Households that eat both sliced bread and baguettes need one countertop toaster for both. It should toast four slices or two halves of a split baguette at once, and warm rolls above the slots. The product is a long-slot pop-up toaster with a support for rolls. It sells in the middle of the market: cost matters, but it stands in view and must look and feel solid.

The user puts bread in, chooses a browning level, presses a lever and walks away. Thick and thin bread should brown evenly on both faces. The bread must come up by itself when the time is out, when the user stops it, or when the mains fails, and the lever must not stay down in an unplugged toaster. Heating must stop on time even if bread jams. The roll support must not be a loose item, and the height limit applies while it is not in use. Crumbs are emptied without turning the toaster over.

It is used daily in a dry kitchen on 230 V, with an earthed CEE 7/7 plug, and falls under IEC 60335-2-9.

| Target | Value |
|---|---|
| Yearly volume | 200,000 |
| Size without cord, roll support not in use | at most 450 × 185 × 210 mm |
| Mass | at most 2.7 kg |
| Input at 230 V | 1,300 to 1,650 W |
| Bread length and height | up to 230 × 90 mm |
| Bread thickness, held centred | 12 to 28 mm |
| Bread that rises fully by itself | 250 g in total |
| Small slice, 70 mm high | can be raised 20 mm above the top |
| Force on any lever | at most 25 N |
| Rolls | 300 g, at least 25 mm above the top |
| Mains switch when off | both poles open, 3 mm each |

**Design reasoning**

**What the brief asks of the structure**

Three loads matter. The carriage must lift 250 g (2.45 N) of bread whose middle lies far from any guide at the end of the toaster. The roll support carries 3 N. A hand may put 25 N on a lever. Besides these, a chamber with heaters at about 400 °C has to stand on a cheap base.

**1. Two long slots, with the works at the ends**

Each slot is 262 × 32 mm, for 230 mm of baguette or two slices in a row. The bread lever, timer and switch sit in a 58 mm bay at the right end. On a long side, that bay would replace a 26 mm air gap and make the toaster 165 − 26 + 58 = 197 mm wide, over the 185 mm limit. The roll lever takes the left end, and the crumb tray comes out below it.

**2. Three heater cards in series**

The middle card heats both slots, so three cards do the work of four. They are 9, 18 and 9 ohm: 230² / 36 = 1,470 W at 6.4 A. In parallel, an outer card of the same power would need 230² / 368 = 144 ohm, which means much finer ribbon. The price of series is that one break stops all heating. The ribbons cover 257 mm of length and heights from 60 to 170 mm above the table.

**3. A carriage hung from one rod**

- Two toothed steel bars carry the bread. They are fixed to one plate and a moulded slider, which runs on a 4 mm steel rod. Slots in both chamber end plates keep it from turning, so no second rod is needed.
- The bread's middle is 148 mm from the rod and the bearings are about 75 mm apart. Each bearing then takes 2.45 × 148 / 75 = 4.8 N. A 25 N push at the knob's tip, 63 mm from the rod, loads them harder: 25 × 63 / 75 = 21 N. The rod sees at most 25 × 63 = 1,575 N·mm, or 250 MPa, which drawn C45 steel carries.
- The stroke is 62 mm. Lowered, a 90 mm slice stands between about 70 and 160 mm, inside the heated height.
- At rest a 70 mm slice shows only about 13 mm. Pulling the lever up squeezes a buffer spring and adds 10 mm.
- The return spring gives 6.7 N at rest and 10.3 N when down. A bought one-way damper slows the rise so that toast isn't thrown.

**4. Holding down with a magnet**

A mechanical catch needs a working release to let go. A holding magnet drops the carriage's keeper as soon as current stops, which covers time-out, the stop button and mains failure alike. It also cannot latch unplugged. The bought magnet is rated 40 N against the spring's 10.3 N. A film of dirt 0.05 mm thick may cut that to about 23 N (estimate), still twice the need.

**5. Two ways to stop the heat**

A wedge on the slider spreads two bronze leaves against two others and closes live and neutral. With the carriage up, each pole is open by 3.5 mm. If bread jams the carriage these leaves stay closed, so the power board also carries a bought two-pole relay, rated 8 A against the heaters' 6.4 A. Its 48 V coil is switched together with the magnet's, so it drops out with the magnet. A one-shot cut-out on the rear reflector backs both up.

**6. Centring thick and thin bread**

With fixed guide wires 31 mm apart, a 12 mm slice could lean 9.5 mm off centre. Instead, each slot has two wire grids pressed together by a hairpin spring. Wedges on the carriage plate hold them 31 mm apart for loading and withdraw as the bread sinks.

Grids that moved parallel would need a linkage at each end. These simply turn on their lower rails, 44.5 mm above the table. They close to 12 mm at the upper rail, but only to about 17 mm at the middle of a 90 mm slice. That misses the 12 mm asked for, so the grids must move parallel after all. The linkages have to be worked out and will add pieces and friction.

**7. A roll rack that folds into the top**

A fixed rack 30 mm above the 188 mm top would stand at 218 mm, over the limit, and a loose one is ruled out. Two bows of 3 mm stainless wire therefore lie in a trough round the slots. A 26 mm push on the left lever swings them up by 48°, through a pin in two crossed slotted cranks.

When raised, the cranks lie almost along the slide. Rolls resting flat push back with only 3 × 25.4 / 31 × 8 / 31 = 0.6 N, and a leaf-spring detent of roughly 1 to 2 N holds that. Round rolls also wedge the bows apart: 80 mm ones push back with 2 × (1.5 × 25.4 + 2.0 × 40.7) / 31 × 8 / 31 = 2 N, so the detent must be made stiffer and the hold tested. They sink, too: an 80 mm one hangs about 13 mm above the top, not 25 mm. The bows must stand steeper when raised, and so higher and closer together; the angle and lever travel have to be worked out.

**8. A hot chamber on a plastic base**

The chamber is type 430 stainless sheet, 0.4 and 0.5 mm thick, because zinc would not stand the heat. The base is flame-retardant polypropylene: one moulding gives legs, posts, rod socket and tray rails that a sheet base would need as separate pieces.

Four narrow arms of the chamber floor reach out to posts in the base's legs, which should stay near 90 °C (estimate). Three of the four screws stand in 5.2 mm slots that point at the fourth, leaving the base 1.15 mm each way to grow. That may be too little: at 90 °C throughout, polypropylene would grow up to 331 × 70 × 0.0001 = 2.3 mm along the diagonal. The slots must be lengthened unless the base proves cooler on average.

**9. A thin steel case**

The shell is 0.5 mm stainless 430 sheet and weighs about 1,010 × 156 × 0.5 mm³ × 0.0077 g/mm³ = 0.6 kg. At 0.8 mm it would add 0.36 kg and break the mass limit. It stands round a lip on the base with 0.5 mm of room a side, because the warm plastic grows more than steel.

**Making it at 200,000 a year**

- Chamber sheets, brackets, tray and carriage bars: progressive or compound dies; even thickness, tabs and slots for joining.
- Shell: pierced flat, then wrapped round one corner radius.
- Top cover and slot plate: drawn 304 stainless, polished; sloping walls, openings pierced after drawing.
- Base, panels, slider, knobs, switch frame: injection moulded; walls near 2 mm, with draft.
- Grids, bows, hairpins: bent wire; grids resistance-welded at the crossings.
- Bought: heater cards, magnet, relay, damper, cut-out, potentiometer, key switches, contacts, cord with plug, screws and rivets.

**Order of assembly**

1. Weld the grids, and the slot plate to the top frame.
2. Join slider, keeper, springs, bracket and rod into one unit; join the rack drive.
3. On the floor, stand the cards and rivet the reflectors. Add the left end plate, grids, carriers and right end plate; fold the tabs and fix the carriage plate.
4. Add the top, bows, slider unit and rack drive; rivet them; weld the cranks to the bows.
5. Fit pads, cord, power board and damper in the base. Screw the chamber down and wire it.
6. Rivet the cover to the shell, fit the panels and control board, plug in the earth lead and board link, then lower the case and screw it from below.
7. Push on knobs and dial, slide in the tray, test.

**Check against the brief**

| Target | Verdict |
|---|---|
| Volume | Not shown: the processes suit it, but cycle times, tool numbers and unit cost have to be worked out |
| Size | Met: 404 × 165 × 188 mm, over dial and rack knob |
| Mass | About 2.4 kg estimated; to be weighed |
| Input | Met: 1,470 W, plus a few watts for the electronics |
| Bread length and height | Met: 262 mm slots, 257 mm heated; 90 mm slices lie within the heated height |
| Bread thickness | 28 mm met (grids open to 31 mm). 12 mm missed: held only near the top of a slice |
| 250 g rises fully | Missed: estimated to stop about 13 mm short, as the wedges reopen the grids; the lever lifts the rest |
| Small slice | Met: about 23 mm |
| Lever force | To be tested: bread lever estimated at 16 to 24 N, rack lever under 10 N |
| Rolls | Height met at 30 mm for flat-bottomed rolls; missed for round rolls, which sink between the bows to about 13 mm (80 mm roll), and 300 g of them may overcome the detent, to be tested with a stiffer one |
| Switch | Met at 3.5 mm a pole with the carriage up; missed in a jam, when only the relay's smaller gaps are open: it needs a relay with 3 mm gaps, or your ruling on this case |

The lever force and the lift pull against each other: a stronger return spring would finish the lift but could push the lever past 25 N. So the return spring must get more turns, to push harder at rest but no harder when down, and the hairpins must be softer. Both have to be worked out together with the linkages' friction and the buffer spring, which must still outpush the return spring at rest; thin bread will be gripped less firmly. Temperatures at the boards, slider and base posts are estimates to be measured on samples. Even browning, a solid feel, life in daily use and compliance with IEC 60335-2-9 are still unproven, and need tests with the new grids fitted.

To the buyer: the model that follows doesn't yet include the changes to grids, springs, bows and rack detent, a relay with 3 mm gaps, or longer slots in the floor's arms. All of these hold up its release, unless you accept the present relay and tests show the base cool enough for the present slots.

design.py (build123d, millimetres) builds the pieces and their assembly, and ends with product, the parts list, where each made piece names the folder of its shop programs. Its other words: bodies: what moves as one, the first standing still; joins: how the copies of a body hold; joints: a tree, each at 0 in the pose drawn; holds_by: the pair that keeps a setting, or hand, or load; stops: copies that meet at the end of a range; loops: pins that close a linkage; followers: pushed along until they touch; springs: their two ends; cables: drawn only; order: each copy with the way it comes from, and how far; show: about six seconds of the product at work; comes_out: pulls right out; along: threaded on before the wire is fixed; bends: pressed aside as the other moves; limbs: a latch, tab or flap that bends as part of its piece; carries: the load of its use; yearly: how many are made in a year; spec: the ratings, loads, sizes and flows of such a product; turn: leaves its place by turning. Part 1 of 2:

FILE: design.py
"""Two-slot long toaster, 230 V 1470 W, with a folding bun rack."""
from math import atan2, cos, degrees, hypot, radians, sin, tan

from build123d import *

# Case
LENGTH, WIDTH, HEIGHT, CORNER = 366, 165, 188, 18
SEAM, SHELL_TOP, LEAN, SKIN = 25, 181, 2, 0.5
RIM, RIM_DROP = 6, 5
TOP_INSET = (SHELL_TOP - SEAM) * tan(radians(LEAN)) + 1.5 * SKIN
COVER = (LENGTH - 2 * TOP_INSET, WIDTH - 2 * TOP_INSET, CORNER - 1.5 * SKIN)  # middle of its skirt, inside the shell
LUG_W, LUG_Z, COVER_RIVETS = 34, 164.5, [(u, 143.5) for u in (-11, 11)]  # behind both end panels
TROUGH, TROUGH_RUN, TROUGH_Z = (316, 128, 14), 6, 180
ISLAND, ISLAND_RUN, ISLAND_Z = (280, 95, 5), 4, 187
ISLAND_Y, WELD_EAR_X, WELD_EAR_W = 65, 100, 16  # the slot plate is welded under the cover
WALL, DRAFT = 2, 1
BAND_Z, BELLY_Z, SOLE_Z, UNDERCUT, PEG_H = 19, 12, 3, 11, 6.5
LEG_X, LEG_Y = 135, 50
FEET = [(x, y) for x in (-154, 154) for y in (-62, 62)]
PEGS = [(x, y) for x in (-61, 61) for y in (-62, 62)]
CASE_SCREWS = [(x, y) for x in (-166, 166) for y in (-56, 56)]
LIP_PLAY, CASE_SLOT = 0.5, (4, 3.4)  # the warm base grows more than the steel shell
BAND_T = 2.4  # the band shrinks more than the wall and its lip less, so the base stays flat
PILOT, CLEAR, SMALL_PILOT, SMALL_CLEAR = 2.3, 3.2, 1.7, 2.5  # for 2.9 and 2.2 tapping screws
PANEL_PEG_D, GRIP_PEG_D, PEG_PLAY = 2.4, 2.6, 0.25  # heat-staked pegs, and the room in their holes

# Chamber: its pieces are drawn about its middle, which lies at XC
XC, SLOT, SLOT_Y = -10.5, (262, 32), 25.5
VENT, VENT_PITCH, VENT_Z = (13, 3), 22, 182
HALF, SHEET, FLOOR_Z = 134.5, 0.5, 25.5
DECK = FLOOR_Z + SHEET
CARD_Y, CARD_TOP, CARD_TABS, CARD_FEET, CARD_TAB = 2 * SLOT_Y, 174, (80, 150), (-60, 60), (10, 4.5)
TONGUE_Z, TERMINAL_X = 36, HALF + 6
REFLECTOR_Y, REFLECTOR_T, REFLECTOR_TABS, EAVE_Z = 56, 0.4, (50, 105, 165), 177
EAR_X, EAR_Y, EAR_W, EARTH = 85, 63, 26, (125.5, 67)
ARM_X, ARM_Y, ARM_W, ARM_SLOT, APRON = 150.5, 69.5, 11, 5.2, (169, 96)  # the floor's arms reach from the hot corners to the base
ARMS = [(x, y) for x in (-ARM_X, ARM_X) for y in (-ARM_Y, ARM_Y)]
EARS = [(x, y) for x in (-EAR_X, EAR_X) for y in (-EAR_Y, EAR_Y)]
FRAME_RIVET_Y, FRAME_RIVET_Z = SLOT_Y, 164
CUTOUT_X, CUTOUT_Z, CUTOUT_PITCH = 80, 150, 24
EARTH_TAB, EARTH_TAB_X, EARTH_TAB_Y = 4.8, 153, 72  # blade for a locking 4.8 x 0.5 flat receptacle

# Centring grids
GRID_Y, PIVOT_Z, RAIL_Z, GRID_SWING, RAIL_PLAY = 18, 44.5, 140, 5.7, 0.6
RAIL_D, RAIL_LENGTH, BAR_D, BAR_Z, BAR_PITCH, BAR_R = 2, 283, 1.5, (38, 172), 44.3, 3
HAIRPIN_D, HAIRPIN_R, HAIRPIN_Z, HAIRPIN_LEG = 0.9, 2, 38, 108
HAIRPIN_OPEN = 9.6

# Carriage
STROKE, LIFT = 62, 10
CARRIER_Z, CARRIER_H, CARRIER_T = 128, 13, 0.6
HEEL_H, HEEL_TABS, HEEL_TAB = 11, (-9, 7), 7
PLATE_X, PLATE_T, ROD_X, SLIDER_X = 130, 1, 138, 143.5
BRACKET_Z, BRACKET_T = 170, 0.8
ROD_D, ROD_Z, ROD_HEAD, CLIP_Z = 4, 8.5, (7, 1.2), 16.5
ROD_LENGTH = BRACKET_Z + ROD_HEAD[1] - ROD_Z
SLIDER_Z, SLIDER_TOP, SLIDER_T, SOCKET_END = 115, BRACKET_Z - BRACKET_T - LIFT, 2.5, 170
SLIDER_W, SLIDER_BORE, LUG, SPIGOT, SLEEVE_D, SLEEVE_FLANGE = 72, ROD_D + 0.25, 5, 34, 7, 1.5
SLIDER_SCREWS = [(-SLOT_Y, 145), (SLOT_Y, 145), (-12, 119.5), (12, 119.5)]
BLADE, BLADE_GRIP, PRONG, PRONG_W, BARB = (3, 10, 0.8), 11, 9.5, 1.8, 0.65
SPRING_D, RETURN_WIRE, BUFFER_WIRE = 9, 0.6, 0.7
BUFFER = (SLIDER_Z + LUG, SLIDER_TOP - LUG - SLEEVE_FLANGE)
KEEPER, KEEPER_Y, KEEPER_PLAY, KEEPER_PEG = (10.5, 22, 3), -23, 0.25, 3
DAMPER_X, DAMPER_Y, DAMPER_Z, DAMPER_D, DAMPER_BORE = 150.5, -57.5, (14.5, 96), 16, 14
DAMPER_LUG, DAMPER_LUG_Z, EYE_Z, EYE_T = (DAMPER_X, -ARM_Y), 22, 164, 3

# Power board
BOARD_T, POWER, POWER_X, POWER_Z = 1.6, (31, 97), 159.5, 26
POWER_TOP = POWER_Z + BOARD_T
KEEPER_Z = SLIDER_Z - KEEPER_PLAY - KEEPER[2]
MAGNET_X, MAGNET_H, MAGNET_EARS, MAGNET_EAR_T = 152, KEEPER_Z - STROKE - POWER_TOP, 31, 1.5
MAGNET_PINS = [(5.2, y) for y in (8, 4)]  # the coil's pins come down beside the core
RELAY, RELAY_PLACE = (12.7, 29, 15.7), (7.7, 4.5)  # between the switch frame's wall and the control board's screws
SWITCH_X, SWITCH_Y, WEDGE, WEDGE_Z = 152.5, 24, 11.2, 124
LEAF_T, LEAF_W, LEAF_SLOT, LEAF_KNEE, CONTACT_H = 0.4, 7, (7.4, 0.8), 47, 43
MOVING_Y, FIXED_Y, COMB_H = 5, 10.9, 8
GUARD_X, GUARD_Y, GUARD_H = 159.2, (-43.5, 40.5), 49
GUARD_SCREWS = [(-11.5, 44.8), (10.5, -43.5)]
POWER_SCREWS = GUARD_SCREWS + [(MAGNET_X - POWER_X, KEEPER_Y + s * MAGNET_EARS / 2) for s in (-1, 1)]
MAINS_PADS = {"L": (-4, 44), "N": (-7, 7), "L_HEAT": (3.4, 44), "N_HEAT": (10.9, 44)}
CORD_D, CORD_Y, CORD_HOLE_X, CLAMP_X, CLAMP_Z, CLAMP_PITCH = 6.5, 62, 89, 106, 20.3, 14
CLAMP_SCREWS = [(CLAMP_X, CORD_Y + s * CLAMP_PITCH / 2) for s in (-1, 1)]

# Controls: places on the panels are (across, up the wall from the seam)
PANEL_W, PANEL_SLOPE = 72, 35
CONTROL_PANEL, RACK_PANEL = (2, 149, 7.5), (89, 150, 5.6)  # from, to, depth
KNOB = (36, 15)
BREAD_KNOB_X, BREAD_KNOB_Z, BREAD_KNOB_H = 189.5, 148, 11.5
RACK_KNOB_X, RACK_KNOB_Z, RACK_KNOB_H = 186, 131.5, 14
DIAL_D, DIAL_H, DIAL_V, DIAL_TURN = 33, 14, 29, 280
BUTTON_D, BUTTON_PLAY, BUTTONS = 8, 0.5, [(24, DIAL_V + v) for v in (-13, 0, 13)]
CONTROL, CONTROL_U, CONTROL_DEPTH = (51, 42), 3.5, 5
CONTROL_SCREWS = [(u, DIAL_V + v) for u in (-17, 14) for v in (-16.5, 16.5)]
CONTROL_PANEL_SCREWS = [(u, v) for u in (-24, 24) for v in (62, 136)]
RACK_PANEL_PEGS = [(u, v) for u in (-24, 24) for v in (101, 138)]
LINK_PITCH, LINK_H, POWER_LINK, CONTROL_LINK = 2.54, 16, (9.5, -32), (-18, DIAL_V)  # three wires between the boards
LINK_NETS = ("+5V", "HOLD", "GND")
BREAD_SLOT, RACK_SLOT = (53, 140.5, 5), (101.8, 137, 5.4)  # from, to, width

# Bun rack
BOW_D, BOW_HALF, BOW_H, BOW_R, BOW_ANGLE = 3, 148, 48, 12, 58
BOW_Y, BOW_Z, STUB_R, STUBS = 8, 176, 4.5, (158, 156)
GUIDE_X, RACK_STROKE, RACK_T = 153, 26, 1.5
PIN_Z, LOWER_PIN_Z, PIN_NOSE, PIN_TAIL = 146, 66, 5, RACK_T + 1.6
ARM_END, ARM_H, ARM_ROOT = 178, 6, 10
CRANK_X, CRANK_W, CRANK_T = (155, 156.3), 6.6, 1
HAT_Y, RACK_EDGE, NOTCH_Z = 16, 15, 140
DETENT_T, DETENT_W, DETENT_NOSE, DETENT_RIVETS, DETENT_X = 0.3, 9, 3.3, (21, 27), -149.3
CRANK_ANGLE = degrees(atan2(BOW_Z - PIN_Z, BOW_Y))
BOW_SWING = CRANK_ANGLE - degrees(atan2(BOW_Z - PIN_Z - RACK_STROKE, BOW_Y))

# Crumb tray
TRAY_X, TRAY_Y, TRAY_Z, TRAY_H, TRAY_T = (-176, 122), 45, 15, 9, 0.4
GRIP_BACK, GRIP_PEGS, TRAY_NOTCH_X = -167, [(-172.5, y) for y in (-36, 36)], 110
SCOOP_W, MOUTH_FLARE = 44, 2.7

RIGHT = Plane((LENGTH / 2, 0, SEAM), (0, 1, 0), (cos(radians(LEAN)), 0, sin(radians(LEAN))))
LEFT = Plane((-LENGTH / 2, 0, SEAM), (0, -1, 0), (-cos(radians(LEAN)), 0, sin(radians(LEAN))))
UP = (Align.CENTER, Align.CENTER, Align.MIN)
CUT = Mode.SUBTRACT


def section(plane, path, t, r):
    """Section of a sheet t thick along its mid-line, with bends of inside radius r."""
    with BuildSketch(plane) as s:
        with BuildLine():
            FilletPolyline(*path, radius=r + t / 2)
        trace(line_width=t)
    return s.sketch


def strip(plane, path, width, t, r=None):
    """A bent strip, centred on the plane of its section."""
    with BuildPart() as p:
        extrude(section(plane, path, t, r or t), width / 2, both=True)
    return p.part


def ring(size, path, x=0):
    """A drawn wall round a rounded rectangle; path is (outward, z) along the sheet's middle."""
    with BuildSketch(Pos(x, 0)) as plan:
        RectangleRounded(*size)
    with BuildPart() as p:
        sweep(section(Plane.XZ.shift_origin((x + size[0] / 2, 0, 0)), path, SKIN, 2 * SKIN), plan.sketch.wire())
    return p.part


def rod(d, path, r):
    """Round wire along a path, with bends of centre-line radius r."""
    with BuildPart() as p:
        with BuildLine() as line:
            for piece, radius in zip(path, r):
                FilletPolyline(*piece, radius=radius)
        with BuildSketch(Plane(line.wire() @ 0, z_dir=line.wire() % 0)):
            Circle(d / 2)
        sweep(path=line.wire())
    return p.part


def posts(places, d, z, height, draft=DRAFT):
    """Round posts or core pins that narrow from z on; a negative height points down."""
    with BuildPart() as p:
        with BuildSketch(Plane.XY.offset(z)):
            with Locations(*places):
                Circle(d / 2)
        extrude(amount=height, taper=draft)
    return p.part


def block(size, z, height, draft=DRAFT, at=(0, 0)):
    """A round-cornered block that narrows from z on."""
    with BuildPart() as p:
        with BuildSketch(Plane.XY.offset(z)):
            with Locations(at):
                RectangleRounded(*size)
        extrude(amount=height, taper=draft)
    return p.part


def grown(size, by):
    return size[0] + 2 * by, size[1] + 2 * by, size[2] + by


def make_shell():
    with BuildPart() as p:
        for inset, mode in ((0, Mode.ADD), (SKIN, CUT)):
            with BuildPart(mode=mode) as wrap:
                with BuildSketch(Plane.XY.offset(SEAM)):
                    Rectangle(*(size - 2 * inset / cos(radians(LEAN)) for size in (LENGTH, WIDTH)))
                extrude(amount=SHELL_TOP - SEAM, taper=LEAN)
                fillet(wrap.edges().group_by(Axis.Z)[1], CORNER - inset)
        with BuildSketch(RIGHT):  # seam, lever slot and window under the panel
            Rectangle(0.4, 400)
            with Locations((0, sum(BREAD_SLOT[:2]) / 2)):
                RectangleRounded(8, BREAD_SLOT[1] - BREAD_SLOT[0] + 5, 2)
            with Locations((CONTROL_U, DIAL_V)):
                RectangleRounded(CONTROL[0] + 5, CONTROL[1] + 5, 3)
            with Locations(*CONTROL_PANEL_SCREWS):
                Circle(SMALL_CLEAR / 2)
        with BuildSketch(LEFT):
            with Locations((0, sum(RACK_SLOT[:2]) / 2)):
                RectangleRounded(8, RACK_SLOT[1] - RACK_SLOT[0] + 4, 2)
            with Locations(*RACK_PANEL_PEGS):
                Circle((PANEL_PEG_D + PEG_PLAY) / 2)
        with BuildSketch(RIGHT, LEFT):  # reliefs for the screw tabs, holes for the cover's rivets
            with Locations(*[(y, 0) for x, y in CASE_SCREWS[:2]]):
                Rectangle(12, 4)
            with Locations(*COVER_RIVETS):
                Circle(1.05)
        extrude(amount=2, both=True, mode=CUT)
        knee = LENGTH / 2 - SKIN / 2 / cos(radians(LEAN))
        for x, y in CASE_SCREWS:
            side = x / abs(x)
            path = [(side * (knee - h * tan(radians(LEAN))), SEAM + h) for h in (4, SKIN / 2)]
            add(strip(Plane.XZ.offset(-y), path + [(x - 5.5 * side, SEAM + SKIN / 2)], 10, SKIN))
        add(posts(CASE_SCREWS, 4.5, SEAM, SKIN, 0), mode=CUT)  # for the weld nuts
        with Locations((EARTH_TAB_X, WIDTH / 2, SEAM)):  # earth blade
            Box(EARTH_TAB + 2, 4, 4, mode=CUT)
        path = [(knee - (LENGTH - WIDTH) / 2 - h * tan(radians(LEAN)), SEAM + h) for h in (4, SKIN / 2)]
        add(strip(Plane.YZ.offset(EARTH_TAB_X), path + [(EARTH_TAB_Y, SEAM + SKIN / 2)], EARTH_TAB, SKIN))
        add(posts([(EARTH_TAB_X, EARTH_TAB_Y + 3.5)], 1.4, SEAM, SKIN, 0), mode=CUT)
    return p.part


def cover_sheet(skirt, knee=0):
    """The top cover as drawn, before its window is pierced."""
    mid = HEIGHT - SKIN / 2
    with BuildPart() as p:
        add(ring(COVER, [*skirt, (knee, mid - RIM_DROP), (-RIM, mid), (-RIM - 1, mid)]))
        add(block(grown(COVER, -RIM - 1), HEIGHT, -SKIN, 0))
        add(block(grown(TROUGH, 1), HEIGHT, -SKIN, 0, (XC, 0)), mode=CUT)
        low = TROUGH_Z + SKIN / 2
        add(ring(TROUGH, [(1, mid), (0, mid), (-TROUGH_RUN, low), (-TROUGH_RUN - 1.5, low)], XC))
    return p.part


def cover_holes():
    """Places of the cover's rivet holes, as (y, z)."""
    return [(u, RIGHT.from_local_coords((u, v, -1.5 * SKIN)).Z) for u, v in COVER_RIVETS]


def make_top_cover(riveted=True):
    """Riveting draws its two lugs out against the leaning shell."""
    out = lambda z: riveted * (SHELL_TOP - z) * tan(radians(LEAN))
    with BuildPart() as p:
        add(cover_sheet([(out(LUG_Z), LUG_Z)], out(HEIGHT - SKIN / 2 - RIM_DROP)))
        with BuildSketch(Plane.YZ):
            with Locations((0, SHELL_TOP - 5)):
                Rectangle(WIDTH, 20, align=(Align.CENTER, Align.MAX))
                Rectangle(LUG_W, 20, align=(Align.CENTER, Align.MAX), mode=CUT)
            with Locations(*cover_holes()):
                Circle(1.1)
        extrude(amount=LENGTH, both=True, mode=CUT)
    return p.part


def island_sheet(flange=2):
    """The slot plate as drawn, before it is trimmed and pierced."""
    mid, low = ISLAND_Z - SKIN / 2, TROUGH_Z - SKIN / 2
    with BuildPart() as p:
        add(ring(ISLAND, [(-1.5, mid), (0, mid), (ISLAND_RUN, low), (ISLAND_RUN + flange, low)]))
        add(block(grown(ISLAND, -1.5), ISLAND_Z, -SKIN, 0))
    return p.part


def make_slot_plate():
    with BuildPart() as p:
        add(island_sheet(16))
        add(block((ISLAND[0] + 2 * ISLAND_RUN + 4, 2 * ISLAND_Y, 8), ISLAND_Z + 1, -10, 0), mode=Mode.INTERSECT)
        with BuildSketch(Plane.XY.offset(ISLAND_Z)):
            with GridLocations(0, 2 * SLOT_Y, 1, 2):
                RectangleRounded(*SLOT, 4)
        extrude(amount=-SKIN, mode=CUT)
    return p.part


def make_top_frame():
    top = ISLAND_Z - SKIN
    mid, end, side = top - SHEET / 2, HALF + 1.5 * SHEET, SLOT[1] / 2 + 0.5
    with BuildPart() as p:
        add(strip(Plane.XZ, [(-end, 159), (-end, mid), (end, mid), (end, 159)], 92, SHEET))
        with BuildSketch(Plane.XY.offset(top)):
            with GridLocations(0, 2 * SLOT_Y, 1, 2):
                Rectangle(SLOT[0] + 1, 2 * side + 3)
        extrude(amount=-SHEET, mode=CUT)
        with BuildPart(mode=Mode.PRIVATE) as wall:  # slot wall with its row of vents
            add(strip(Plane.YZ, [(side + 1.5, mid), (side, mid), (side, EAVE_Z)], SLOT[0] - 6, SHEET))
            with BuildSketch(Plane.XZ):
                with Locations((0, VENT_Z)), GridLocations(VENT_PITCH, 0, 10, 1):
                    SlotOverall(*VENT)
                for s in (-1, 1):
                    Polygon((s * 129, top - 2), (s * 129, EAVE_Z - 1), (s * 115, EAVE_Z - 1), align=None)
            extrude(amount=SLOT_Y, both=True, mode=CUT)
        with GridLocations(0, 2 * SLOT_Y, 1, 2), PolarLocations(0, 2):
            add(wall.part)
        knee, low = 46.9, TROUGH_Z - SKIN - SHEET / 2
        with GridLocations(2 * WELD_EAR_X, 0, 2, 1), PolarLocations(0, 2):  # ears under the slot plate's flange
            add(strip(Plane.YZ, [(knee - 2, mid), (knee, mid), (knee, low), (ISLAND_Y, low)], WELD_EAR_W, SHEET))
        with BuildSketch(Plane.YZ):
            with Locations((0, FRAME_RIVET_Z)), GridLocations(2 * FRAME_RIVET_Y, 0, 2, 1):
                Circle(CLEAR / 2)
        extrude(amount=end + 1, both=True, mode=CUT)
    return p.part


def base_body(inset):
    """The base's outer form, or the room that lies inset inside it."""
    slope = atan2(UNDERCUT, BAND_Z - SOLE_Z)
    knee = BAND_Z + inset * tan(slope / 2)
    with BuildPart() as p:
        add(block(grown((LENGTH, WIDTH, CORNER), -inset), SEAM, knee - SEAM))
        extrude(p.faces().sort_by(Axis.Z)[0], knee - SOLE_Z - inset, taper=degrees(slope))
        fillet(p.edges().group_by(Axis.Z)[0], 3.5 - inset)
        for plane, half, r in ((Plane.XZ, LEG_X, 7), (Plane.YZ, LEG_Y, 2)):  # arches between the legs
            with BuildSketch(plane) as arch:
                Trapezoid(2 * (half + inset), BELLY_Z + inset, 85, align=(Align.CENTER, Align.MIN))
                fillet(arch.vertices().group_by(Axis.Y)[-1], r + inset)
            extrude(amount=LENGTH, both=True, mode=CUT)
    return p.part


def base_pockets():
    """Recesses for the case screws, open from below."""
    return posts(CASE_SCREWS, 7.4, 0, SEAM - WALL)


def peg_hollows():
    return posts(PEGS, 5.2, BELLY_Z + WALL, -PEG_H)


def tray_mouth():
    """The tray's flared way in, and the scoop for a finger under its grip."""
    top, edge = SEAM + 3, TRAY_Y + 0.45
    with BuildPart() as p:
        with BuildSketch(Plane.XY.offset(top)):
            side = [(-LENGTH / 2 - 10, -edge - MOUTH_FLARE), (-LENGTH / 2 - 1, -edge - MOUTH_FLARE), (-LENGTH / 2 + 12, -edge)]
            Polygon(*side, *[(x, -y) for x, y in side[::-1]], align=None)
        extrude(amount=BELLY_Z + WALL - top, taper=0.5)
        add(block((24, SCOOP_W, 4), top, BELLY_Z - top, at=(GRIP_BACK - 12, 0)))
    return p.part


def rod_socket():
    """A blind hole under a funnel that finds the rod's tip."""
    with BuildPart() as p:
        with BuildSketch(Plane.XZ):
            Polygon((0, ROD_Z - 0.5), (ROD_D / 2 + 0.08, ROD_Z - 0.5), (ROD_D / 2 + 0.13, CLIP_Z - 3), (4.5, CLIP_Z), (0, CLIP_Z), align=None)
        revolve()
    return Pos(ROD_X, 0) * p.part


def leg_posts():
    """Places and heights of the posts that stand in the legs, for the floor's arms and the damper."""
    return ([(XC + x, y) for x, y in ARMS], FLOOR_Z), ([DAMPER_LUG], DAMPER_LUG_Z)

def make_base():
    floor = BELLY_Z + WALL
    board = [(POWER_X + x, y) for x, y in POWER_SCREWS]
    outline = (LENGTH, WIDTH, CORNER)
    with BuildPart() as p:
        add(base_body(0))
        add(base_body(WALL), mode=CUT)
        with BuildPart():  # lip that locates the shell, on a thicker band
            add(base_body(WALL / 2))
            add(block(grown(outline, -SKIN - LIP_PLAY), SEAM, 2.5, LEAN))
            add(block(grown(outline, -BAND_T), SEAM + 2.5, -SEAM - 2.5), mode=CUT)
            with Locations(*[(x, y, SEAM) for x, y in CASE_SCREWS]):
                Box(40, 13, 3, align=UP, mode=CUT)
            with Locations((EARTH_TAB_X, WIDTH / 2, SEAM)):
                Box(EARTH_TAB + 4, 8, 3, align=UP, mode=CUT)
        with BuildPart():  # screw towers and posts
            add(posts(CASE_SCREWS, 11, 0, SEAM))
            for places, top in leg_posts():
                add(posts(places, 6.8, 0, top, 0.5))
            add(base_body(WALL / 2) + Pos(0, 0, SEAM) * Box(LENGTH, WIDTH, 2), mode=Mode.INTERSECT)
        for places, top in leg_posts():
            add(posts(places, PILOT + 0.1, top, SOLE_Z + 4 - top, 0.5), mode=CUT)
        add(base_pockets(), mode=CUT)
        with BuildSketch(Plane.XY.offset(SEAM)), Locations(*CASE_SCREWS):
            SlotOverall(*CASE_SLOT)
        extrude(amount=-WALL, mode=CUT)
        add(posts(FEET, 5, SOLE_Z, WALL, 0), mode=CUT)
        with BuildPart() as pegs:
            add(posts(PEGS + [(ROD_X, 0)], 8.5, BELLY_Z, -PEG_H))
            fillet(pegs.edges().group_by(Axis.Z)[0], 2)
        add(peg_hollows(), mode=CUT)
        add(posts(CLAMP_SCREWS, 6.4, BELLY_Z, -1.5))
        for places, top in ((board, POWER_Z), (CLAMP_SCREWS, CLAMP_Z)):
            add(posts(places, 6.4, floor, top - floor))
            add(posts(places, PILOT + 0.1, top, min(floor - top, -8), 0.5), mode=CUT)
        add(posts([(ROD_X, 0)], 12, floor, CLIP_Z - 0.25 - floor))  # seat for the rod's clip, between two ribs
        add(rod_socket(), mode=CUT)
        for s in (-1, 1):
            add(block((1.4, 76, 0.5), floor, 7, at=(ROD_X + s * 8, 0)))
        middle, length = sum(TRAY_X) / 2, TRAY_X[1] - TRAY_X[0]
        with BuildPart():  # runners for the tray, ramped at the mouth
            for s in (-1, 1):
                add(block((length, 1.4, 0.5), floor, TRAY_Z - floor, at=(middle, s * 30)))
            with BuildSketch(Plane.XZ):
                Polygon((TRAY_X[0] + 1, floor), (TRAY_X[0] + 9, TRAY_Z), (TRAY_X[0], TRAY_Z), (TRAY_X[0], floor), align=None)
            extrude(amount=TRAY_Y, both=True, mode=CUT)
        for s in (-1, 1):  # rails as thick as the wall, so that they shrink with it; their lead-ins and the stop
            add(block((length, WALL, 0.5), floor - 1, 6, at=(middle, s * (TRAY_Y + 0.3 + WALL / 2))))
            add(block((8, 3.4, 0.5), floor, 4.8, at=(TRAY_X[0] + 0.8, s * (TRAY_Y + 2.2))))
        add(block((1.4, 50, 0.5), floor, 3, 0, (TRAY_X[1] + 0.7, 0)))
        add(tray_mouth(), mode=CUT)
        with BuildSketch(Plane.XY.offset(floor)):  # air inlets and cord hole
            with GridLocations(9, 124, 11, 2):
                SlotOverall(18, 3, rotation=90)
            with Locations((164, 0)), GridLocations(0, 9, 1, 7):
                SlotOverall(14, 3)
            with Locations((CORD_HOLE_X, CORD_Y)):
                SlotOverall(18, CORD_D + 1)
        extrude(amount=-WALL, mode=CUT)
    return p.part


def make_foot_pad():
    with BuildPart() as p:
        with BuildSketch(Plane.XZ):
            with BuildLine():
                Polyline((6, SOLE_Z), (2.5, SOLE_Z), (2.5, SOLE_Z + WALL), (3, SOLE_Z + WALL), (2, SOLE_Z + 4.5), (0, SOLE_Z + 4.5), (0, 0), (2, 0))
                RadiusArc((2, 0), (6, SOLE_Z), -5)
            make_face()
        revolve()
    return p.part


def panel_body(panel, inset):
    low, high, depth = panel
    land = 1.2 - inset * tan(radians(PANEL_SLOPE / 2))
    with BuildPart() as p:
        add(block(grown((PANEL_W, high - low, 10), -inset), 0, land, at=(0, (low + high) / 2)))
        extrude(p.faces().sort_by(Axis.Z)[-1], depth - inset - land, taper=PANEL_SLOPE)
        fillet(p.edges().group_by(Axis.Z)[-1], 3 - inset)
    return p.part


def end_panel(panel, slot):
    inner = panel[2] - WALL
    with BuildPart() as p:
        add(panel_body(panel, 0))
        add(panel_body(panel, WALL), mode=CUT)
        with BuildSketch(Plane.XY.offset(inner)):
            with Locations((0, sum(slot[:2]) / 2)):
                RectangleRounded(slot[2], slot[1] - slot[0], 1)
        extrude(amount=WALL, mode=CUT)
    return p.part


def make_control_panel():
    inner = CONTROL_PANEL[2] - WALL
    with BuildPart() as p:
        add(end_panel(CONTROL_PANEL, BREAD_SLOT))
        add(posts(CONTROL_PANEL_SCREWS, 5, inner, -inner))
        add(posts(CONTROL_PANEL_SCREWS, SMALL_PILOT + 0.1, 0, 6.5, 0.5), mode=CUT)
        add(posts(CONTROL_SCREWS, 5, inner, -inner - CONTROL_DEPTH))
        add(posts(CONTROL_SCREWS, SMALL_PILOT + 0.1, -CONTROL_DEPTH, CONTROL_DEPTH + inner, 0.5), mode=CUT)
        add(posts(BUTTONS, BUTTON_D + 0.8, inner, WALL, 0), mode=CUT)
        add(posts([(0, DIAL_V)], 7, inner, WALL, 0), mode=CUT)
        with BuildSketch(Plane.XY.offset(CONTROL_PANEL[2])):  # index for the dial
            with Locations((0, DIAL_V + DIAL_D / 2 + 3)):
                Rectangle(0.8, 3)
        extrude(amount=-0.4, mode=CUT)
    return p.part


def make_rack_panel(staked=True):
    inner = RACK_PANEL[2] - WALL
    with BuildPart() as p:
        add(end_panel(RACK_PANEL, RACK_SLOT))
        add(posts(RACK_PANEL_PEGS, 3.6, inner, -inner))  # pegs, heat-staked inside the shell
        add(posts(RACK_PANEL_PEGS, PANEL_PEG_D, 0, -SKIN if staked else -SKIN - 1.9, 0))
        if staked:
            add(posts(RACK_PANEL_PEGS, 3.7, -SKIN, -0.8, 0))
    return p.part


def knob_body(depth, inset):
    with BuildPart() as p:
        add(block(grown((*KNOB, 3), -inset), 0, depth - inset))
        fillet(p.edges().group_by(Axis.Z)[-1], 2.5 - inset)
    return p.part


def make_bread_knob():
    depth, neck = BREAD_KNOB_H, SOCKET_END - BREAD_KNOB_X
    with BuildPart() as p:
        add(knob_body(depth, 0))
        add(knob_body(depth, WALL), mode=CUT)
        add(block((BLADE[0] + 0.7, KNOB[1] - WALL, 0.5), depth - WALL, WALL - depth, 0.5))
        add(block(grown(BLADE, -neck * tan(radians(0.5))), 0, neck - BLADE_GRIP, 0.5))  # blade that stands in the slider
        root, edge = neck - BLADE_GRIP, BLADE[1] / 2 - 0.2
        catch = root - PRONG - 0.2
        with BuildSketch(Plane.YZ):  # two barbed prongs; their sloping catches let go at a pull of about 20 N
            Polygon((edge - 1.7, root), (edge - 1.4, catch - 3), (edge - 0.2, catch - 3), (edge + BARB, catch - 0.8), (edge + BARB, catch - 0.4), (edge, catch), (edge, root), align=None)
            mirror(about=Plane.YZ)
        extrude(amount=PRONG_W / 2, both=True)
    return p.part


def make_rack_knob():
    depth, tip = RACK_KNOB_H, CRANK_X[1] + CRANK_T + 0.7 - XC - RACK_KNOB_X
    with BuildPart() as p:
        add(knob_body(depth, 0))
        add(knob_body(depth, WALL), mode=CUT)
        add(block((4.5, KNOB[1] - WALL, 0.5), depth - WALL, WALL - depth, 0.5))
        add(block((4.2, ARM_H + 3, 0.8), 0, tip, 0.5))  # stem on the slider's arm
        add(block((RACK_T + 0.1, ARM_H - 0.09, 0.1), tip, ARM_END - RACK_KNOB_X - tip, 0.5), mode=CUT)
    return p.part


def dial_body(inset):
    with BuildPart() as p:
        add(posts([(0, 0)], DIAL_D - 2 * inset, 0, DIAL_H - inset, 2))
        fillet(p.edges().sort_by(Axis.Z)[-1], 2.4 - inset)
    return p.part


def pot_knurl(z, height, fit=0):
    """The 6 mm potentiometer shaft with its 18 teeth."""
    with BuildPart() as p:
        with BuildSketch(Plane.XY.offset(z)):
            Polygon(*[Vector(3 - fit - 0.3 * (k % 2), 0).rotate(Axis.Z, 10 * k) for k in range(36)], align=None)
        extrude(amount=height)
    return p.part


def make_dial():
    with BuildPart() as p:
        add(dial_body(0))
        add(dial_body(WALL), mode=CUT)
        add(posts([(0, 0)], 9.4, DIAL_H - WALL, -9))
        add(posts([(0, 0)], 6.3, DIAL_H - WALL - 9, 4), mode=CUT)
        add(pot_knurl(0, DIAL_H - WALL, 0.045), mode=CUT)
        with BuildSketch(Plane.XY.offset(DIAL_H)):  # ticks of the eight browning levels
            with PolarLocations(11.5, 8, 90 - DIAL_TURN / 2, DIAL_TURN, endpoint=True):
                Rectangle(3, 0.8)
        extrude(amount=-0.4, mode=CUT)
    return p.part


def make_button():
    inner = CONTROL_PANEL[2] - WALL - BUTTON_PLAY
    with BuildPart() as p:
        add(posts([(0, 0)], BUTTON_D + 2, inner, -1.2, 0))
        add(posts([(0, 0)], BUTTON_D, inner, BUTTON_PLAY + WALL + 0.8))
        fillet(p.edges().sort_by(Axis.Z)[-1], 0.5)
        add(posts([(0, 0)], 6.2, inner - 1.2, 0.7 - inner))
        add(posts([(0, 0)], 3.41, -0.5, 2.5, 0), mode=CUT)
        add(posts([(0, 0)], 2.8, 2, 4.3), mode=CUT)
    return p.part


def make_rack_wire():
    left, right = [[(0, BOW_H), (s * BOW_HALF, BOW_H), (s * BOW_HALF, 20)] for s in (-1, 1)]
    stubs = [[(s * BOW_HALF, 20), (s * BOW_HALF, 0), (s * end, 0)] for s, end in zip((-1, 1), STUBS)]
    return rod(BOW_D, [stubs[0][::-1], left[::-1], right, stubs[1]], [STUB_R, BOW_R, BOW_R, STUB_R])


def grid_places():
    """Each grid's y at its rails, and the way to the middle of its slot."""
    return [(y - s * GRID_Y, s) for y in (-SLOT_Y, SLOT_Y) for s in (1, -1)]


def make_end_plate():
    side, mid = REFLECTOR_Y + 5, SHEET / 2
    with BuildPart() as p:
        with Locations((0, 0, (DECK + EAVE_Z) / 2)):
            add(strip(Plane.XY, [(-6, -side), (mid, -side), (mid, side), (-6, side)], EAVE_Z - DECK, SHEET))
        with Locations((mid, 0, EAVE_Z)):
            Box(SHEET, 90, 8, align=UP)
        with BuildSketch(Plane.YZ):
            for y, s in grid_places():
                with Locations((y, PIVOT_Z)):
                    Circle(RAIL_D / 2 + 0.1)
                    with BuildLine(mode=Mode.PRIVATE) as arc:
                        CenterArc((0, 0), RAIL_Z - PIVOT_Z, 90, -s * (GRID_SWING - degrees(RAIL_PLAY / (RAIL_Z - PIVOT_Z))))
                    SlotArc(arc.wire(), RAIL_D + 2 * RAIL_PLAY)
            with GridLocations(2 * SLOT_Y, 0, 2, 1):
                with Locations((0, CARRIER_Z + HEEL_H + LIFT + 2)):
                    Rectangle(CARRIER_T + 0.8, HEEL_H + LIFT + STROKE + CARRIER_H + 6, align=(Align.CENTER, Align.MAX))
                with Locations((0, HAIRPIN_Z)):
                    Circle(1.55)
            with GridLocations(CARD_Y, 0, 3, 1):
                with Locations(*[(0, z) for z in CARD_TABS]):
                    Rectangle(1, CARD_TAB[0] + 0.6)
                with Locations((0, TONGUE_Z)):
                    Rectangle(4.4, 15)
            with Locations(*[(s * (REFLECTOR_Y - 0.2), z) for s in (-1, 1) for z in REFLECTOR_TABS]):
                Rectangle(0.9, 6.4)
            with Locations((0, FRAME_RIVET_Z)), GridLocations(2 * FRAME_RIVET_Y, 0, 2, 1):
                Circle(CLEAR / 2)
        extrude(amount=SHEET, mode=CUT)
    return p.part


def make_reflector(folded=True):
    t, top = REFLECTOR_T, EAVE_Z - REFLECTOR_T / 2
    with BuildPart() as p:
        add(strip(Plane.YZ, [(0, DECK), (0, top), (-10, top)], 2 * HALF, t))
        with Locations((0, 0, DECK)), GridLocations(2 * EAR_X, 0, 2, 1):
            Box(EAR_W + 2, 2, 4, mode=CUT)
        for s in (-1, 1):
            foot = EAR_Y - REFLECTOR_Y
            add(strip(Plane.YZ.offset(s * EAR_X), [(0, DECK + 2), (0, DECK + t / 2), (foot + 5, DECK + t / 2)], EAR_W, t))
            add(posts([(s * EAR_X, foot)], CLEAR, DECK, t, 0), mode=CUT)
            for z in REFLECTOR_TABS:  # tabs, folded over behind the end plates
                knee = s * (HALF + SHEET + t / 2)
                if folded:
                    add(strip(Plane.XY.offset(z), [(s * (HALF - 1), 0), (knee, 0), (knee, -3.5)], 6, t))
                else:
                    with Locations((knee, 0, z)):
                        Box(2 * 3.25, t, 6)
        with BuildSketch(Plane.XZ):
            with Locations((CUTOUT_X, CUTOUT_Z)), GridLocations(CUTOUT_PITCH, 0, 2, 1):
                Circle(1.55)
        extrude(amount=t, both=True, mode=CUT)
    return p.part


def make_floor():
    with BuildPart() as p:
        with BuildSketch():
            RectangleRounded(2 * HALF + 4, 2 * REFLECTOR_Y + 6, 2)
            RectangleRounded(*APRON, 4, align=(Align.MAX, Align.CENTER))  # keeps fingers in the tray's mouth from the heaters' links
            with GridLocations(2 * EAR_X, 0, 2, 1):
                RectangleRounded(EAR_W, 2 * EAR_Y + 10, 2)
            for x, y in ARMS:
                SlotCenterPoint((0.92 * x, 0.89 * y), (x, y), ARM_W)
            with Locations((EARTH[0], EARTH[1] - 6.5)):
                RectangleRounded(12, 24, 2)
            with Locations(*EARS, (ARM_X, ARM_Y)):
                Circle(CLEAR / 2, mode=CUT)
            for x, y in ARMS[:-1]:  # three slots point at the fourth screw, so that the warm base can grow
                with Locations((x, y)):
                    SlotOverall(ARM_SLOT, CLEAR, degrees(atan2(y - ARM_Y, x - ARM_X)), mode=CUT)
            with Locations(EARTH):
                Circle(2.15, mode=CUT)
            with GridLocations(BAR_PITCH, 2 * SLOT_Y - 2, 6, 2):  # crumb windows
                RectangleRounded(38, 26, 3, mode=CUT)
            with Locations((-(HALF + APRON[0]) / 2 - 1, 0)), GridLocations(0, 7, 1, 12):  # vents that keep the apron cool
                SlotOverall(24, 4, mode=CUT)
            with Locations(*[(x, 0) for x in CARD_FEET]), GridLocations(0, CARD_Y, 1, 3):
                Rectangle(CARD_TAB[0] + 1.2, 1, mode=CUT)
            with Locations((TRAY_NOTCH_X - XC, -TRAY_Y)):
                RectangleRounded(14, DETENT_W + 1, 1, mode=CUT)
                with Locations(*[(-x, 0) for x in DETENT_RIVETS]):
                    Circle(1.05, mode=CUT)
        extrude(amount=SHEET)
    return p.part


def make_heater_card(faces, left, right):
    """Bought: ribbon wound on mica. Tapered tabs pass through both end plates and the floor; sleeved tongues carry the terminals."""
    wide, long = CARD_TAB
    tab = lambda out: [(-1, -wide / 2), (out - 2, -wide / 2), (out, 1.5 - wide / 2), (out, wide / 2 - 1.5), (out - 2, wide / 2), (-1, wide / 2)]
    with BuildPart() as p:
        with BuildSketch(Plane.XZ):
            with Locations((0, (DECK + CARD_TOP) / 2)):
                Rectangle(2 * HALF - 0.4, CARD_TOP - DECK)
            with Locations(*[(0, z) for z in CARD_TABS]), PolarLocations(HALF, 2):
                Polygon(*tab(long), align=None)
            with Locations(*[(x, DECK) for x in CARD_FEET]):
                Polygon(*tab(3), align=None, rotation=-90)
        extrude(amount=0.25, both=True)
        for s, terminals in ((-1, left), (1, right)):
            with Locations((s * (HALF - (0 if terminals else long)), 0, TONGUE_Z)):
                Box(18, 2, 14)
            for z in terminals:
                with Locations((s * TERMINAL_X, 0, TONGUE_Z + z)):
                    Cylinder(1.3, 4, rotation=(90, 0, 0))
        with Locations(*[(0, s * 0.35, 60 + 10 * k) for s in faces for k in range(12)]):
            Box(2 * HALF - 12, 0.2, 1.2)
        with Locations(*[(x, s * 0.5, 115) for s in faces for x in (-80, 0, 80)]):
            Box(7, 0.5, 116)
    return p.part


def make_grid_rail():
    with BuildPart() as p:
        Cylinder(RAIL_D / 2, RAIL_LENGTH, align=UP)
        chamfer(p.edges().filter_by(GeomType.CIRCLE), 0.5)
    return p.part


def grid_path():
    """Seven uprights, bent from one wire."""
    return [(k * BAR_PITCH, z) for k in range(-3, 4) for z in BAR_Z[::1 if k % 2 else -1]]


def make_grid_wire():
    return rod(BAR_D, [grid_path()], [BAR_R])


def hairpin_tip(s):
    a = radians(HAIRPIN_OPEN)
    return s * (HAIRPIN_R * cos(a) + HAIRPIN_LEG * sin(a)), HAIRPIN_LEG * cos(a) - HAIRPIN_R * sin(a)


def hairpin_path():
    return [hairpin_tip(-1), (0, -HAIRPIN_R / sin(radians(HAIRPIN_OPEN))), hairpin_tip(1)]


def make_centring_spring():
    return rod(HAIRPIN_D, [hairpin_path()], [HAIRPIN_R])


def make_bread_carrier(folded=True):
    t, shoulder = CARRIER_T, PLATE_X - XC
    with BuildPart() as p:
        with BuildSketch(Plane.XZ):  # the bar rises to a heel that stands on the carriage plate
            Polygon((-HALF - 4, 3 - CARRIER_H), (-HALF - 1, -CARRIER_H), (shoulder, -CARRIER_H), (shoulder, HEEL_H), (HALF - 1, HEEL_H), (HALF - 5, 0), (-HALF - 4, 0), align=None)
        extrude(amount=t / 2, both=True)
        for k in range(12):  # teeth, bent to each side in turn
            add(strip(Plane.YZ.offset((k - 5.5) * BAR_PITCH / 2), [(0, -1), (0, 1.5), (12 * (-1) ** k, 3.5)], 10, t))
        knee = shoulder + PLATE_T + t / 2
        for z in HEEL_TABS:
            if folded:
                add(strip(Plane.XY.offset(z), [(shoulder - 1, 0), (knee, 0), (knee, 4)], HEEL_TAB, t, 0.4))
            else:
                with Locations((knee, 0, z)):
                    Box(2 * 3.7, t, HEEL_TAB)
    return p.part


def make_carriage_plate():
    wide, low = GRID_Y - RAIL_D / 2, CARRIER_Z - CARRIER_H - 2
    with BuildPart() as p:
        with BuildSketch():
            with Locations((0, (low + CARRIER_Z) / 2)):
                Rectangle(2 * (SLOT_Y + wide), CARRIER_Z - low)
            with GridLocations(2 * SLOT_Y, 0, 2, 1):  # wedges that spread the grids
                flank = [(wide, CARRIER_Z), (wide, RAIL_Z + 1), (6, RAIL_Z + 18)]
                Polygon(*flank, *[(-y, z) for y, z in flank[::-1]], align=None)
                with Locations(*[(0.2, CARRIER_Z + z) for z in HEEL_TABS]):
                    Rectangle(1.05, HEEL_TAB + 0.1, mode=CUT)
            with Locations(*SLIDER_SCREWS):
                Circle(PILOT / 2, mode=CUT)
        extrude(amount=PLATE_T)
    return p.part


def slider_bore():
    """The lower bearing, narrowest at the spigot's end."""
    return facing(0, SLIDER_Z - SPIGOT, ROD_X - SLIDER_X, Y) * posts([(0, 0)], SLIDER_BORE, 0, SPIGOT + LUG + 0.1, -0.5)


def barb_room():
    return block((PRONG_W + 0.8, BLADE[1] + 1.6, 0.3), 0, SOCKET_END - SLIDER_X - BLADE_GRIP - PRONG, 0.5, (0, BREAD_KNOB_Z))


def screw_wells():
    """The slider is screwed to the carriage plate from the front, down these wells."""
    return posts(SLIDER_SCREWS, 6.5, SLIDER_T, PLATE_X + PLATE_T + WALL - SLIDER_X - SLIDER_T)


def keeper_peg(staked=True):
    """The keeper hangs loose on its head, and so lies flat on the poles."""
    shank = KEEPER[2] + 2 * KEEPER_PLAY
    with BuildPart() as p:
        add(posts([(0, 0)], KEEPER_PEG, 1, -1 - shank - (0 if staked else 2.8), 0))
        if staked:
            add(posts([(0, 0)], KEEPER_PEG + 2, -shank, -1, 0))
    return facing(KEEPER_Y, SLIDER_Z, MAGNET_X - SLIDER_X, Y) * p.part

def make_slider(staked=True):
    back, reach, low = PLATE_X + PLATE_T - SLIDER_X, SOCKET_END - SLIDER_X, SLIDER_Z
    arm, eye, seat = (0, BREAD_KNOB_Z), [(DAMPER_Y, EYE_Z)], DAMPER_X - EYE_T / 2 - SLIDER_X
    with BuildPart() as p:
        with BuildSketch() as wall:  # wall, with a skirt behind the keeper and an outrigger for the damper
            w, skirt = SLIDER_W / 2, KEEPER_Y + KEEPER[1] / 2
            Polygon((-w, KEEPER_Z), (skirt, KEEPER_Z), (skirt + 3, low - 1), (w, low - 1), (w, SLIDER_TOP), (3 - w, SLIDER_TOP), (DAMPER_Y + 9, EYE_Z + 4),
                    (DAMPER_Y - 4, EYE_Z + 4), (DAMPER_Y - 4, EYE_Z - 4), (DAMPER_Y + 9, EYE_Z - 4), (-w, EYE_Z - 24), align=None)
            fillet(wall.vertices(), 2)
        extrude(amount=SLIDER_T, taper=DRAFT)
        add(posts(SLIDER_SCREWS, 9.4, 0, back))
        add(screw_wells(), mode=CUT)
        add(posts(SLIDER_SCREWS, CLEAR, back, WALL, 0), mode=CUT)
        for height in (seat, -3):
            add(posts(eye, 6.4, 0, height))
        add(posts(eye, PILOT + 0.25, seat, -seat - 3, 0.5), mode=CUT)
        add(block((6, SLIDER_T, 0.5), SLIDER_T, KEEPER[0], 0.5, (KEEPER_Y, low + SLIDER_T / 2)))  # shelf over the keeper, and its rib
        add(block((2, 9, 0.5), SLIDER_T, KEEPER[0] - 1, 0.5, (KEEPER_Y, low + 6)))
        add(keeper_peg(staked))
        for z in (low + LUG / 2, SLIDER_TOP - LUG / 2):  # lugs for the rod and the buffer sleeve
            add(block((11.6, LUG, 0.5), 0, ROD_X - SLIDER_X - 5.8, 0.5, (0, z)))
        with Locations((0, SLIDER_TOP - LUG / 2, ROD_X - SLIDER_X)):
            Cylinder(SLEEVE_D / 2 + 0.1, LUG, rotation=(90, 0, 0), mode=CUT)
        with BuildPart(mode=Mode.PRIVATE) as spigot:  # inside the spring, with a nose that gathers its coils: the guide is 75 long
            add(posts([(0, 0)], SLEEVE_D + 0.2, 0, SPIGOT - 3, 0.5))
            extrude(spigot.faces().sort_by(Axis.Z)[-1], 4, taper=9)
        add(facing(0, low + 1, ROD_X - SLIDER_X, BACK_Y) * spigot.part)
        add(slider_bore(), mode=CUT)
        add(block((BLADE[0] + 4.6, BLADE[1] + 4.6, 2), SLIDER_T, reach - SLIDER_T, 0.5, arm))  # arm with the knob's socket
        add(block((2, 27, 0.5), SLIDER_T, 9, at=(0, low + 14)))
        add(block(grown(BLADE, 0.05), reach, -BLADE_GRIP, 0.5, arm), mode=CUT)
        add(block((PRONG_W + 0.4, BLADE[1] - 0.1, 0.15), reach - BLADE_GRIP, -PRONG, 0.5, arm), mode=CUT)
        add(barb_room(), mode=CUT)
        with GridLocations(37, 0, 2, 1):
            add(block((31, 2, 0.5), SLIDER_T, 7, at=(0, BREAD_KNOB_Z + 4)))
        with BuildSketch(Plane.XY.offset(SLIDER_T)) as wedge:  # wedge that closes the mains switch
            with Locations((SWITCH_Y, WEDGE_Z)):
                flank = [(3.5, 0), (WEDGE, 11), (WEDGE, 17)]
                Polygon(*flank, *[(-y, z) for y, z in flank[::-1]], align=None)
        extrude(amount=11, taper=0.5)
        with BuildSketch(Plane.XY.offset(SLIDER_T + 11)):
            add(wedge.sketch_local)
            offset(amount=-WALL)
        extrude(amount=-11, taper=0.5, mode=CUT)
    return p.part


def make_keeper():
    with BuildPart() as p:
        add(block((*KEEPER[:2], 1.5), 0, KEEPER[2], 0))
        add(posts([(0, 0)], KEEPER_PEG + 0.5, 0, KEEPER[2], 0), mode=CUT)
    return p.part


def make_damper_cylinder():
    low, high = DAMPER_Z
    with BuildPart() as p:
        add(posts([(0, 0)], DAMPER_D, low, high - low, 0))
        with BuildSketch(Plane.XY.offset(DAMPER_LUG_Z)), Locations((0, DAMPER_LUG[1] - DAMPER_Y)):
            SlotCenterPoint((0, 3), (0, 0), 7)
            Circle(CLEAR / 2, mode=CUT)
        extrude(amount=WALL)
        add(posts([(0, 0)], DAMPER_BORE, low + 1.5, high - low, 0), mode=CUT)
    return p.part


def make_damper_piston():
    low = DAMPER_Z[0] + 2.5 + STROKE
    with BuildPart() as p:
        add(posts([(0, 0)], DAMPER_BORE - 0.1, low, 5, 0))
        add(posts([(0, 0)], EYE_T - 0.2, low, EYE_Z - 2.5 - low, 0))
        with BuildSketch(Plane.YZ), Locations((0, EYE_Z)):
            Circle(3.5)
            Circle(CLEAR / 2, mode=CUT)
        extrude(amount=EYE_T / 2, both=True)
    return p.part


def make_guide_rod():
    with BuildPart() as p:
        Cylinder(ROD_D / 2, ROD_LENGTH, align=UP)
        chamfer(p.edges().sort_by(Axis.Z)[0], 0.5)
        add(posts([(0, 0)], ROD_HEAD[0], ROD_LENGTH, -ROD_HEAD[1], 0))
    return p.part


def make_push_on_clip():
    with BuildPart() as p:
        with BuildSketch(Plane.XZ):
            Polygon((5.75, 0), (4.2, 0), (ROD_D / 2 - 0.02, -1.05), (ROD_D / 2 - 0.02, -1.3), (4.2, -0.25), (5.75, -0.25), align=None)
        revolve()
    return p.part


def make_coil_spring(fitted, wire):
    with BuildPart() as p:
        Cylinder(SPRING_D / 2, fitted, align=UP)
        Hole(SPRING_D / 2 - wire)
    return p.part


def make_return_spring():
    return make_coil_spring(SLIDER_Z - CLIP_Z, RETURN_WIRE)


def make_buffer_spring():
    return make_coil_spring(BUFFER[1] - BUFFER[0], BUFFER_WIRE)


def make_buffer_sleeve():
    """Upper bearing of the slider. It stops the carriage against the bracket, and gives way to the extra lift."""
    height = BRACKET_Z - BRACKET_T - SLIDER_TOP + LUG
    with BuildPart() as p:
        add(posts([(0, 0)], SPRING_D + 0.5, -SLEEVE_FLANGE, SLEEVE_FLANGE))
        add(posts([(0, 0)], SLEEVE_D, 0, height, 0.5))
        add(posts([(0, 0)], SLIDER_BORE + 0.35, height, -height - SLEEVE_FLANGE, 0.5), mode=CUT)
    return p.part


def make_rod_bracket():
    t = BRACKET_T
    foot, ear, mid = HALF + 2 * SHEET + t / 2, GUIDE_X + t / 2, BRACKET_Z - t / 2
    with BuildPart() as p:
        add(strip(Plane.XZ, [(foot, FRAME_RIVET_Z - 5), (foot, mid), (ear, mid), (ear, BOW_Z + 3.5)], 2 * FRAME_RIVET_Y + 10, t))
        with Locations((foot, 0, FRAME_RIVET_Z)), GridLocations(0, 2 * FRAME_RIVET_Y, 1, 2):
            Cylinder(CLEAR / 2, 2, rotation=(0, 90, 0), mode=CUT)
        with Locations((ear, 0, BOW_Z)), GridLocations(0, 2 * BOW_Y, 1, 2):
            Cylinder(BOW_D / 2 + 0.1, 2, rotation=(0, 90, 0), mode=CUT)
        add(posts([(ROD_X - XC, 0)], ROD_D + 0.15, BRACKET_Z, -t, 0), mode=CUT)
    return p.part


def make_rack_guide():
    t = BRACKET_T
    web, foot, leg = -GUIDE_X - t / 2, -HALF - 2 * SHEET - t / 2, HAT_Y + t / 2
    low, high = LOWER_PIN_Z - 8, FRAME_RIVET_Z - 7
    with BuildPart() as p:
        hat = [(foot, FRAME_RIVET_Y + 5), (foot, leg), (web, leg)]
        add(strip(Plane.XY.offset(FRAME_RIVET_Z), hat + [(x, -y) for x, y in hat[::-1]], 14, t))
        with BuildSketch(Plane.YZ.offset(web)):
            with Locations((0, (BOW_Z + 3.5 + low) / 2)):
                RectangleRounded(25, BOW_Z + 3.5 - low, 2)
        extrude(amount=t / 2, both=True)
        add(strip(Plane.XY.offset((low + high) / 2), [(web, 0), (web, leg), (-HALF - SHEET, leg)], high - low, t))  # flange, whose foot leans on the end plate
        with Locations((-HALF, leg, high)):
            Box(24, 2, high - low - 12, align=(Align.CENTER, Align.CENTER, Align.MAX), mode=CUT)
        with BuildSketch(Plane.YZ.offset(web)):
            for start, end in ((RACK_KNOB_Z - ARM_ROOT / 2, PIN_Z + RACK_STROKE), (LOWER_PIN_Z, LOWER_PIN_Z + RACK_STROKE)):
                SlotCenterPoint((0, (start + end) / 2), (0, start - 0.65), 4.3)
            with Locations((0, BOW_Z)), GridLocations(2 * BOW_Y, 0, 2, 1):
                Circle(BOW_D / 2 + 0.1)
        with BuildSketch(Plane.YZ.offset(foot)):
            with Locations((0, FRAME_RIVET_Z)), GridLocations(2 * FRAME_RIVET_Y, 0, 2, 1):
                Circle(CLEAR / 2)
        with BuildSketch(Plane.XZ.offset(leg)):
            with Locations(*[(DETENT_X, NOTCH_Z + z) for z in DETENT_RIVETS]):
                Circle(1.05)
        extrude(amount=t, both=True, mode=CUT)
    return p.part


def make_rack_slider():
    t, low = RACK_T, NOTCH_Z - RACK_STROKE - 6
    mid = -GUIDE_X + 0.15 + t / 2
    with BuildPart() as p:
        with BuildSketch(Plane.YZ.offset(mid)):
            Polygon((-RACK_EDGE, low), (-5, low - 10), (-5, LOWER_PIN_Z - 5), (5, LOWER_PIN_Z - 5), (5, PIN_Z + 4), (-5, PIN_Z + 4), (-5, PIN_Z), (-RACK_EDGE, PIN_Z), align=None)
            with Locations((-3, RACK_KNOB_Z)):
                Rectangle(9, ARM_ROOT + 4, align=(Align.MIN, Align.CENTER), mode=CUT)
            with Locations((0, PIN_Z), (0, LOWER_PIN_Z)):
                Circle(1.3, mode=CUT)
            with Locations(*[(-RACK_EDGE, z) for z in (NOTCH_Z, NOTCH_Z - RACK_STROKE)]):  # detent notches
                Polygon((0, -3), (1.7, 0), (0, 3), align=None, mode=CUT)
        extrude(amount=t / 2, both=True)
        end, step, edge = -ARM_END - XC, 0.5 - CRANK_X[0], ARM_H / 2
        add(strip(Plane.XY.offset(RACK_KNOB_Z), [(mid, -4), (mid, 0), (end, 0)], ARM_ROOT, t))
        with BuildSketch(Plane.XZ.shift_origin((0, 0, RACK_KNOB_Z))):  # the arm narrows past the cranks and ends in barbs
            taper = lambda along, less=0: (end + along, edge - less - (9.5 - along) * tan(radians(0.5)))
            barbs = [taper(along, less) for along in (3.5, 5.5) for less in (0, 0.5)]
            Polygon((end, ARM_ROOT), taper(0, 0.5), taper(1), *barbs, taper(7.5), taper(9.5), (step, edge), (step, ARM_ROOT), align=None)
            mirror(about=Plane.XZ)
        extrude(amount=t, both=True, mode=CUT)
    return p.part


def pin_profile(staked=True):
    """Nose for the cranks, collar, shoulder that runs in the guide, and tail."""
    tail = [(1.25, -RACK_T), (1.9, -RACK_T), (1.9, -RACK_T - 0.7), (0, -RACK_T - 0.7)] if staked else [(1.25, -PIN_TAIL), (0, -PIN_TAIL)]
    return [(0, 1.9 + PIN_NOSE), (1.5, 1.9 + PIN_NOSE), (1.5, 1.9), (3.2, 1.9), (3.2, 1.1), (2, 1.1), (2, 0), (1.25, 0), *tail]


def make_rack_pin(staked=True):
    with BuildPart() as p:
        with BuildSketch(Plane.XZ):
            Polygon(*pin_profile(staked), align=None)
        revolve()
    return p.part


def make_rack_crank():
    near, far = hypot(BOW_Y, BOW_Z - PIN_Z - RACK_STROKE), hypot(BOW_Y, BOW_Z - PIN_Z)
    with BuildPart() as p:
        with BuildSketch():
            SlotCenterPoint((far / 2 + 0.3, 0), (0, 0), CRANK_W)
            SlotCenterPoint(((near + far) / 2, 0), (near - 0.4, 0), 3.25, mode=CUT)
            Circle(BOW_D / 2 + 0.03, mode=CUT)
        extrude(amount=CRANK_T)
    return p.part


def make_detent_spring():
    """The nose points down at the origin; the leaf lies on z = 0."""
    mid = DETENT_T / 2
    with BuildPart() as p:
        add(strip(Plane.XZ, [(-DETENT_RIVETS[1] - 3, mid), (-4.6, mid), (0, -DETENT_NOSE - 0.8), (3.6, -0.7)], DETENT_W, DETENT_T, 2.5))
        add(posts([(-x, 0) for x in DETENT_RIVETS], 2.1, 0, DETENT_T, 0), mode=CUT)
    return p.part
